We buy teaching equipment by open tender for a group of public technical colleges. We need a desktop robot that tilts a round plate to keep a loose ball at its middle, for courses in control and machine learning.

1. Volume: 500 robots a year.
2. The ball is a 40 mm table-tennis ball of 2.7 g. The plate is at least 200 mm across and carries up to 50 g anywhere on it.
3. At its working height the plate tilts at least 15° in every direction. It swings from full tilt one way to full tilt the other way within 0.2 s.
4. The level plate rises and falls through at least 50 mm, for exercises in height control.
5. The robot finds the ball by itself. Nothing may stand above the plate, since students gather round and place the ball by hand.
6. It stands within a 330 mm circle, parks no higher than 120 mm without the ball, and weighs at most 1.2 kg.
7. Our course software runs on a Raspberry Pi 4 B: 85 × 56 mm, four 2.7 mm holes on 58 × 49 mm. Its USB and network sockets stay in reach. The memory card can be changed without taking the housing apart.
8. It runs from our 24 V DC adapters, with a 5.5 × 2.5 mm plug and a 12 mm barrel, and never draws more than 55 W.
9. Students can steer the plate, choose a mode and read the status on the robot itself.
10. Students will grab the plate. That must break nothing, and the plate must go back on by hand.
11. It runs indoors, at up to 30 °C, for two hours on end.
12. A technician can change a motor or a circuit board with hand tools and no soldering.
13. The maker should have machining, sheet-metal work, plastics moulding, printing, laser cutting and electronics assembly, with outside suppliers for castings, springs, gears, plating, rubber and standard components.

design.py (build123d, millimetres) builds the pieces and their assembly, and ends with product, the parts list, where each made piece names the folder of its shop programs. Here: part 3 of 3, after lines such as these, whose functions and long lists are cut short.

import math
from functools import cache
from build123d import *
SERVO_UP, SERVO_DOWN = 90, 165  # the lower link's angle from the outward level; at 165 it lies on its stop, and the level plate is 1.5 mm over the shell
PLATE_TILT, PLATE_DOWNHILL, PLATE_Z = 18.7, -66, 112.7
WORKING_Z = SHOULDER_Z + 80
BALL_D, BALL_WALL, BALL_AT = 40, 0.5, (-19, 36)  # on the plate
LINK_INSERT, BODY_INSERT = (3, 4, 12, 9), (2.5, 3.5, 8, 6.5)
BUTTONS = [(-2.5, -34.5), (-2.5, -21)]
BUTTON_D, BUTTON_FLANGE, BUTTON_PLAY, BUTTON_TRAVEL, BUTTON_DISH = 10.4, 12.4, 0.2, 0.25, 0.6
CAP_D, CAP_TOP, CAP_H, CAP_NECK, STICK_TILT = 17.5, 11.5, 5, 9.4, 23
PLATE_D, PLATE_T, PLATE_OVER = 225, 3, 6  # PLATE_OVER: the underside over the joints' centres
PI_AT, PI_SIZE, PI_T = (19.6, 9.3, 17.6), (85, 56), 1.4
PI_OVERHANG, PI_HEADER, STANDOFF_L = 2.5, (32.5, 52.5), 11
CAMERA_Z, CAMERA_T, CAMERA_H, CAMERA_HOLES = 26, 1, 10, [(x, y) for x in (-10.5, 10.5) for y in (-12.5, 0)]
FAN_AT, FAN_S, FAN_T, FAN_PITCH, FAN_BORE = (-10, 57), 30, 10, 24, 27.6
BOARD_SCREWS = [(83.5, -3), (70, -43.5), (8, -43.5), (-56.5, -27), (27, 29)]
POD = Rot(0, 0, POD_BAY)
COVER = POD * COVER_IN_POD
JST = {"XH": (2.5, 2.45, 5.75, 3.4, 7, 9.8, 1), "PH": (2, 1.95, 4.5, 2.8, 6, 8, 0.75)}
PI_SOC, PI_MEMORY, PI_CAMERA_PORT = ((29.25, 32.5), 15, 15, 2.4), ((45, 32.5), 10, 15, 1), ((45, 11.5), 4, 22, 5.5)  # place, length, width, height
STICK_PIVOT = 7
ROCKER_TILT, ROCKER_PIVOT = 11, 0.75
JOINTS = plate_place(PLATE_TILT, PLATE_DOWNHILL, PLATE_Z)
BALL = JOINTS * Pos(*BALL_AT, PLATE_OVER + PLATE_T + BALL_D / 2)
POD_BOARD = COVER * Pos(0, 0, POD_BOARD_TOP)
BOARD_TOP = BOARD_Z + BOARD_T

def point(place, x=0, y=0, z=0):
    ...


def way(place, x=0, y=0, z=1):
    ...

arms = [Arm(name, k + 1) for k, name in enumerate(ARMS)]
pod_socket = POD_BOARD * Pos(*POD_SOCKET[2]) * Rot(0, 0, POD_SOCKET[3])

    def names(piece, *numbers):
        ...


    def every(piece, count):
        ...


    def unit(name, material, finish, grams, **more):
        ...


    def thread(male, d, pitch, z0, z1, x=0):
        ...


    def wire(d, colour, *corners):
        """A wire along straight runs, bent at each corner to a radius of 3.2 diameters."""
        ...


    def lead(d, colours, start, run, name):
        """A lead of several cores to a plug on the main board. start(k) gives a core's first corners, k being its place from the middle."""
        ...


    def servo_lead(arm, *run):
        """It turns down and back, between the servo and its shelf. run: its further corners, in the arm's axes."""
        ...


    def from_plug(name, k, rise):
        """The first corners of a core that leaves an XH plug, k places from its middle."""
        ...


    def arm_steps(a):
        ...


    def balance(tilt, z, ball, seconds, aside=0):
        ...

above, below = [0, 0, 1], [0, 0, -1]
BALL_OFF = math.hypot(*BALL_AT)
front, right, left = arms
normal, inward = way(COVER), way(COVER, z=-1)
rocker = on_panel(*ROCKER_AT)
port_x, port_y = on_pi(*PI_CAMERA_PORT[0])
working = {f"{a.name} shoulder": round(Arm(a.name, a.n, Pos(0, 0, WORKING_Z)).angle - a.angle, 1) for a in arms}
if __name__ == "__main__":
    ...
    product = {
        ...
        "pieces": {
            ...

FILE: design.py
            "Standoff": unit("male-female hexagon standoff M2.5 x 11 + 6, 5 across flats, brass", "brass", "brass", 2,
                             threads=[thread(True, 2.5, 0.45, -0.7, -6), thread(False, 2.5, 0.45, STANDOFF_L, STANDOFF_L - 5)]),
            "Foot pad": {"bought": "FOOT 16x4"},
            "Link insert": unit("blind knurled insert for moulding in, M3, 4 x 12, brass", "brass", "brass", 0.7, threads=[thread(False, 3, 0.5, 0, -LINK_INSERT[3])]),
            "Body insert": unit("blind knurled insert for moulding in, M2.5, 3.5 x 8, brass", "brass", "brass", 0.35, threads=[thread(False, 2.5, 0.45, 0, -BODY_INSERT[3])]),
            "Elbow nut": {"bought": "ISO10511 M4"},
            "Fan nut": {"bought": "ISO10511 M3"},
            "Fan screw": {"bought": "ISO7045 M3x16"},
            "Computer screw": {"bought": "ISO7045 M2.5x5"},
            "Hatch screw": {"bought": "ISO7045 M2.5x6", "finish": "blackened steel"},
            "Spline screw": {"bought": "ISO7380 M3x12", "finish": "blackened steel"},
            "Horn screw": {"bought": "ISO7380 M3x6", "finish": "blackened steel"},
            "Shell screw": {"bought": "TAPPING 2.9x13"},
            "Duct screw": {"bought": "TAPPING 2.9x19"},
            **{name: {"bought": "TAPPING 2.9x9.5", "finish": "blackened steel"} for name in ("Frame screw", "Servo screw", "Board screw", "Cover screw")},
            **{name: {"bought": "TAPPING 2x6"} for name in ("Camera screw", "Inlet screw")},
            "Pod board screw": {"bought": "TAPPING 2x8"},
        },
        "bodies": {
            "base": ["Body-1"],
            **{f"{a.name} lower link": [f"{p}-{a.n}" for p in ("Lower link", "Horn", "Servo output", "Spline screw", "Horn screw")] + names("Bearing outer ring", a.n, a.n + 3)
               for a in arms},
            **{f"{a.name} upper link": [f"{p}-{a.n}" for p in ("Upper link", "Elbow bush", "Elbow pin", "Elbow nut", "Link insert", "Ball stud", "Joint ball")]
               + names("Bearing inner ring", a.n, a.n + 3) for a in arms},
            "plate": ["Plate-1", *every("Ball seat", 3), *every("Magnet", 3)],
            "ball": ["Ball-1"],
            "fan rotor": ["Fan rotor-1"],
            "joystick": ["Joystick stem-1", "Joystick cap-1"],
            "power button": ["Button-1", "Switch plunger-1"],
            "menu button": ["Button-2", "Switch plunger-2"],
            "rocker": ["Rocker-1"],
        },
        # Stud, horn screw and spline screw take medium thread-locker; the elbow pin is tightened 0.6 N m past its nut's drag.
        # A 7 mm nut driver tightens the stud before its ball is bonded on. Each seat's bore is filled with PTFE grease.
        "joins": [
            *[[ring, f"Lower link-{k % 3 + 1}", "press"] for k, ring in enumerate(every("Bearing outer ring", 6))],
            *[[f"Link insert-{a.n}", f"Upper link-{a.n}", "overmould"] for a in arms],
            *[[f"Elbow bush-{a.n}", f"Upper link-{a.n}", "overmould"] for a in arms],
            *[[f"Joint ball-{a.n}", f"Ball stud-{a.n}", "glue"] for a in arms],
            *[[f"Magnet-{a.n}", f"Ball seat-{a.n}", "glue"] for a in arms],
            *[[seat, "Plate-1", "glue"] for seat in every("Ball seat", 3)],
            *[[pad, "Body-1", "glue"] for pad in every("Foot pad", 3)],
            *[[insert, "Body-1", "overmould"] for insert in every("Body insert", 6)],
            *[[part, "Main board-1", "solder"] for part in ("Header socket-1", "Supply socket-1", *every("Servo socket", 3), "Two-way socket-1", "Pod socket-1")],
            *[[part, "Inlet board-1", "solder"] for part in ("Power jack-1", "Power lamp-1", "Supply socket-2", "Two-way socket-2")],
            *[[part, "Computer-1", "solder"] for part in (*every("USB socket", 2), "Network socket-1")],
            *[[part, "Pod board-1", "solder"] for part in ("Pod socket-2", "Joystick-1", *every("Switch", 2), *every("Display pin", 4))],
            *[[part, "Display board-1", "solder"] for part in (*every("Display pin", 4), "Display-1")],
            *[[f"{kind} plug-{n + 1}", f"{kind} socket-{n + 1}", "press"] for kind, count in (("Supply", 2), ("Servo", 3), ("Two-way", 2), ("Pod", 2)) for n in range(count)],
            ["Heat sink-1", "Computer-1", "glue"], ["Window-1", "Pod cover-1", "glue"],
            ["Power switch-1", "Body-1", "snap"], ["Joystick cap-1", "Joystick stem-1", "press"],
        ],

        "joints": [
            # Each shoulder has its whole range while the other two stand at working height. The controller parks the arms at 155 degrees, balances
            # down to 160, keeps the tilt within 22 and the plate's edge 5 mm over the shell. The elbows follow, from 30 to 191 degrees between the links,
            # and so meet their stops only with the plate off.
            *[{"name": f"{a.name} shoulder", "type": "hinge", "on": "base", "moves": f"{a.name} lower link", "at": point(a.lower), "axis": way(a.lower),
               "range": [round(SERVO_UP - a.angle, 1), a.stop], "after": {name: angle for name, angle in working.items() if name != f"{a.name} shoulder"}} for a in arms],
            *[{"name": f"{a.name} elbow", "type": "hinge", "on": f"{a.name} lower link", "moves": f"{a.name} upper link", "at": point(a.bearing), "axis": way(a.lower),
               "range": a.elbow_stops} for a in arms],
            # The plate's three joints, this one and the two loops, are held by magnets as well as by weight
            {"name": "front plate joint", "type": "ball", "on": "front upper link", "moves": "plate", "at": point(front.seat), "axis": way(JOINTS), "lifts_off": True},
            # The ball rolls freely all over the plate
            {"name": "ball", "type": "slide", "on": "plate", "moves": "ball", "at": point(BALL), "axis": way(JOINTS, *Vector(BALL_AT).normalized() * -1),
             "range": [round(BALL_OFF + side * (PLATE_D - BALL_D) / 2) for side in (-1, 1)], "lifts_off": True, "holds_by": "load"},
            {"name": "fan", "type": "hinge", "on": "base", "moves": "fan rotor", "at": [*FAN_AT, BOARD_TOP + FAN_T / 2], "axis": above},
            {"name": "joystick", "type": "ball", "on": "base", "moves": "joystick", "at": point(POD_BOARD, z=STICK_PIVOT), "axis": normal,
             "range": {"tilt": [-STICK_TILT, STICK_TILT], "lean": [-STICK_TILT, STICK_TILT], "turn": [-3, 3]}, "holds_by": ["Joystick-1", "Joystick stem-1"]},
            *[{"name": name, "type": "slide", "on": "base", "moves": name, "at": point(COVER, *at), "axis": inward, "range": [0, BUTTON_TRAVEL],
               "holds_by": [f"Switch-{k + 1}", f"Switch plunger-{k + 1}"]} for k, (name, at) in enumerate(zip(("power button", "menu button"), BUTTONS))],
            {"name": "power switch", "type": "hinge", "on": "base", "moves": "rocker", "at": point(rocker, z=ROCKER_PIVOT), "axis": way(rocker, y=1, z=0),
             "range": [-2 * ROCKER_TILT, 0], "holds_by": ["Power switch-1", "Rocker-1"]},
        ],
        # The shoulders' stops are the arms' datum. The links go on the spline lying on the stop, with the servo held at its 165 degree pulse. With the plate off,
        # the controller raises all arms to 65 degrees, where the elbows' stops tip the upper links outward. It then lowers one arm at a time until its current
        # rises, and stores that pulse: this takes up the 7.2 degrees that the nearest tooth may be off. A pulse more than 10 degrees off is refused.
        "stops": [*[{"joint": f"{a.name} shoulder", "at": a.stop, "between": [f"Lower link-{a.n}", f"Servo frame-{a.n}"]} for a in arms],
                  *[{"joint": f"{a.name} elbow", "at": end, "between": [f"Upper link-{a.n}", f"Lower link-{a.n}"]} for a in arms for end in a.elbow_stops]],
        "loops": [{"between": [f"{a.name} upper link", "plate"], "type": "ball", "at": point(a.seat), "axis": way(JOINTS), "lifts_off": True} for a in (right, left)],
        "drives": [
            *[{"joint": f"{a.name} shoulder", "by": [f"Servo-{a.n}", f"Servo output-{a.n}"], "rated": 0.3, "peak": 0.9, "speed": 426} for a in arms],
        ],
        "tools": [{"on": "Plate-1", "at": point(JOINTS, z=PLATE_OVER + PLATE_T), "payload_kg": 0.05}],
        # Supply: 24 V 2.5 A from an outside adapter, through the jack and a 2.5 A time-lag fuse on the inlet board, the 3 A rocker switch, the four-way lead
        #   and a reverse diode; 0.6 A in use, 2.2 A with all servos stalled.
        # 3.3 V 0.1 A (converter U3), on with the rocker: the controller, and by the nine-way lead the joystick, the two buttons and the display.
        # 5 V 3 A (converter U2): the computer by its header and a 3 A resettable fuse, the fan by a 0.35 A one, transistor Q1 and its lead.
        #   The power button has the controller switch this rail and the lamp on; held again, it asks the computer to halt, and the rail goes off once it has.
        # 6 V 5 A (converter U1): the three servos, 1.7 A each when stalled; each has its own driver and potentiometer inside, and takes 6 V, ground and
        #   its pulse by a three-wire lead, crimped to a keyed plug. Each has a 2 A resettable fuse and a shunt; over 1 A for 0.5 s, the controller cuts the rail.
        # The camera takes 3.3 V from the computer by its ribbon. There are no brakes and no stop button; the rocker cuts everything.
        # Cooling: the fan draws about 2.4 m3/h of room air through the slot over the ports and the duct, and blows it onto the heat sink; it leaves
        #   past the converters, by the floor's grilles. With the walls that is 1.4 W/K, so the air inside is about 10 K over the room at 14.4 W.
        "cables": [
            *servo_lead(front, (70, 54, 27), (56, 54, 27), (56, 54, 46)),
            *servo_lead(right, (85, 23, 27), (64.5, 23, 27), (64.5, 23, 46)),
            *servo_lead(left, (76, 33, 27), (61, 33, 27), (61, 33, 46)),
            # The rocker comes with these two wires soldered, sleeved and crimped to their plug, which passes through its cut-out
            *[wire(1.3, "red", point(rocker, x, 1.4, z), point(rocker, x, 6, z), *from_plug("rocker", k, 4.9)[::-1]) for x, z, k in ((0, -15.5, -0.5), (5, -13, 0.5))],
            *lead(1.3, ("red", "black", "black", "white"), lambda k: from_plug("inlet", k, 4.5), [point(right.base, 65, 31, z) for z in (28, 47)], "supply"),
            *lead(0.9, ("red", "black"), lambda k: [(x, 51 + 2.5 * k, BOARD_TOP + 2.5) for x in (FAN_AT[0] + FAN_S / 2, 9)], [(9, 52, 44.5)], "fan"),
            *lead(0.9, ("red", "black", "white", "yellow", "green", "blue", "purple", "grey", "orange"),
                  lambda k: [point(pod_socket, 2 * k, y, JST["PH"][5] + z) for y, z in ((0, 0), (0, 3), (8, 3))],
                  [point(POD, 94, 0, 57), point(POD, 92, 4, 30), point(POD, 83, 10, 30), point(POD, 81, 12, 45)], "pod"),
            wire(0.3, "white", *[(x, y, CAMERA_Z - 1.2) for x, y in ((0, 9.1), (0, 17), (port_x, 27), (port_x, port_y - 6))], (port_x, port_y - 3, CAMERA_Z + 2),
                 (port_x, port_y, CAMERA_Z + 2), (port_x, port_y, PI_AT[2] + PI_T + PI_CAMERA_PORT[3])),
        ],
        "order": [
            {"put": every("Body insert", 6)},
            {"put": ["Body-1"], "from": below, "travel": 20},  # moulded over them
            {"group": "inlet", "steps": [
                {"put": ["Inlet board-1"]},
                {"put": ["Power jack-1", "Jack contacts-1", "Power lamp-1", "Supply socket-2", "Two-way socket-2"], "from": above, "travel": 10},
                {"put": ["Supply plug-2"], "from": above, "travel": 10}]},
            {"put": ["@inlet"], "path": [[0, -3.2, 0], [0, 0, 65]]},
            {"put": every("Inlet screw", 2), "from": above, "travel": 65},
            {"put": ["Power switch-1", "Rocker-1"], "from": way(rocker), "travel": 25},
            {"put": ["Two-way plug-2"], "from": above, "travel": 60},
            {"group": "computer", "steps": [{"put": ["Computer-1", *every("USB socket", 2), "Network socket-1"]}, {"put": ["Heat sink-1"], "from": above, "travel": 10}]},
            {"put": ["@computer"], "path": [[0, -3, 0], [0, 0, 60]]},
            {"put": [*every("Standoff", 3), "Computer screw-1"], "from": above, "travel": 60},
            {"put": ["Camera-1"], "from": above, "travel": 55},
            {"put": every("Camera screw", 3), "from": above, "travel": 55},
            {"put": ["Hatch-1"], "from": below, "travel": 10},
            {"put": every("Hatch screw", 2), "from": below, "travel": 10},
            {"group": "main board", "steps": [
                {"put": ["Main board-1"]},
                {"put": ["Supply socket-1", *every("Servo socket", 3), "Two-way socket-1", "Pod socket-1"], "from": above, "travel": 10},
                {"put": ["Header socket-1"], "from": below, "travel": 10},
                {"put": ["Fan-1", "Fan rotor-1"], "from": above, "travel": 15},
                {"put": every("Fan screw", 2), "from": below, "travel": 20},
                {"put": every("Fan nut", 2), "from": above, "travel": 10},
                {"put": ["Air duct-1"], "from": above, "travel": 15},
                {"put": every("Duct screw", 2), "from": below, "travel": 22}]},
            {"put": ["@main board"], "from": above, "travel": 55},
            {"put": [*every("Board screw", len(BOARD_SCREWS)), *names("Computer screw", 2, 3, 4)], "from": above, "travel": 50},
            {"put": ["Supply plug-1", "Two-way plug-1"], "from": above, "travel": 45},
            *[step for a in arms for step in arm_steps(a)],
            {"group": "display", "steps": [
                {"put": ["Display board-1"]},
                {"put": ["Display-1"], "from": way(COVER, y=-1, z=0), "travel": 35},
                {"put": ["Display header-1", *every("Display pin", 4)], "from": inward, "travel": 10}]},
            {"group": "pod board", "steps": [
                {"put": ["Pod board-1"]},
                {"put": ["Joystick-1", "Joystick stem-1", *every("Switch", 2), *every("Switch plunger", 2), "Pod socket-2"], "from": normal, "travel": 10},
                {"put": ["@display"], "from": normal, "travel": 10},
                {"put": ["Pod plug-2"], "from": normal, "travel": 10}]},
            {"group": "pod", "steps": [
                {"put": ["Pod cover-1"]},
                {"put": ["Window-1"], "from": normal, "travel": 10},
                {"put": every("Button", 2), "from": inward, "travel": 22},
                {"put": ["@pod board"], "from": inward, "travel": 30},
                {"put": every("Pod board screw", 4), "from": inward, "travel": 12},
                {"put": ["Joystick cap-1"], "from": normal, "travel": 12}]},
            {"put": ["@pod"], "from": above, "travel": 45},
            {"put": every("Cover screw", 2), "from": inward, "travel": 20},
            {"put": [*every("Servo plug", 3), "Pod plug-1"], "from": above, "travel": 45},
            {"put": ["Funnel-1"], "from": above, "travel": 125},
            {"put": ["Shell-1"], "from": above, "travel": 150},
            {"put": every("Shell screw", 6), "from": below, "travel": 60},
            {"put": every("Foot pad", 3), "from": below, "travel": 10},
            {"group": "plate", "steps": [
                {"put": ["Plate-1"]},
                *[step for n in (1, 2, 3) for step in (
                    {"group": f"seat {n}", "steps": [{"put": [f"Ball seat-{n}"]}, {"put": [f"Magnet-{n}"], "from": way(JOINTS), "travel": 8}]},
                    {"put": [f"@seat {n}"], "from": way(JOINTS, z=-1), "travel": 8})]]},
            {"put": ["@plate"], "from": way(JOINTS), "travel": 30},
            {"put": ["Ball-1"], "from": way(JOINTS), "travel": 30},
        ],
        "show": [
            balance(0, WORKING_Z, 20, 0.7),
            balance(-14, WORKING_Z, 55, 0.6),
            balance(9, WORKING_Z, -25, 1),
            balance(0, WORKING_Z, 0, 0.6),
            balance(0, WORKING_Z - 33, 0, 0.6),
            balance(0, WORKING_Z + 22, 0, 0.6),
            balance(10, WORKING_Z, 0, 0.5, 90),
            balance(-10, WORKING_Z, 0, 0.4, 90),
            balance(-8, WORKING_Z, -12, 0.4),
            balance(PLATE_TILT, PLATE_Z, -BALL_OFF, 0.8),
        ],
        "carries": [{"on": ["Plate-1"], "newtons": 0.5}],
        "spec": {"grams": 1000, "volts": 24, "watts": 55,
                 "loads": [{"joint": f"{a.name} shoulder", "newton_metres": 0.9} for a in arms]},
    }
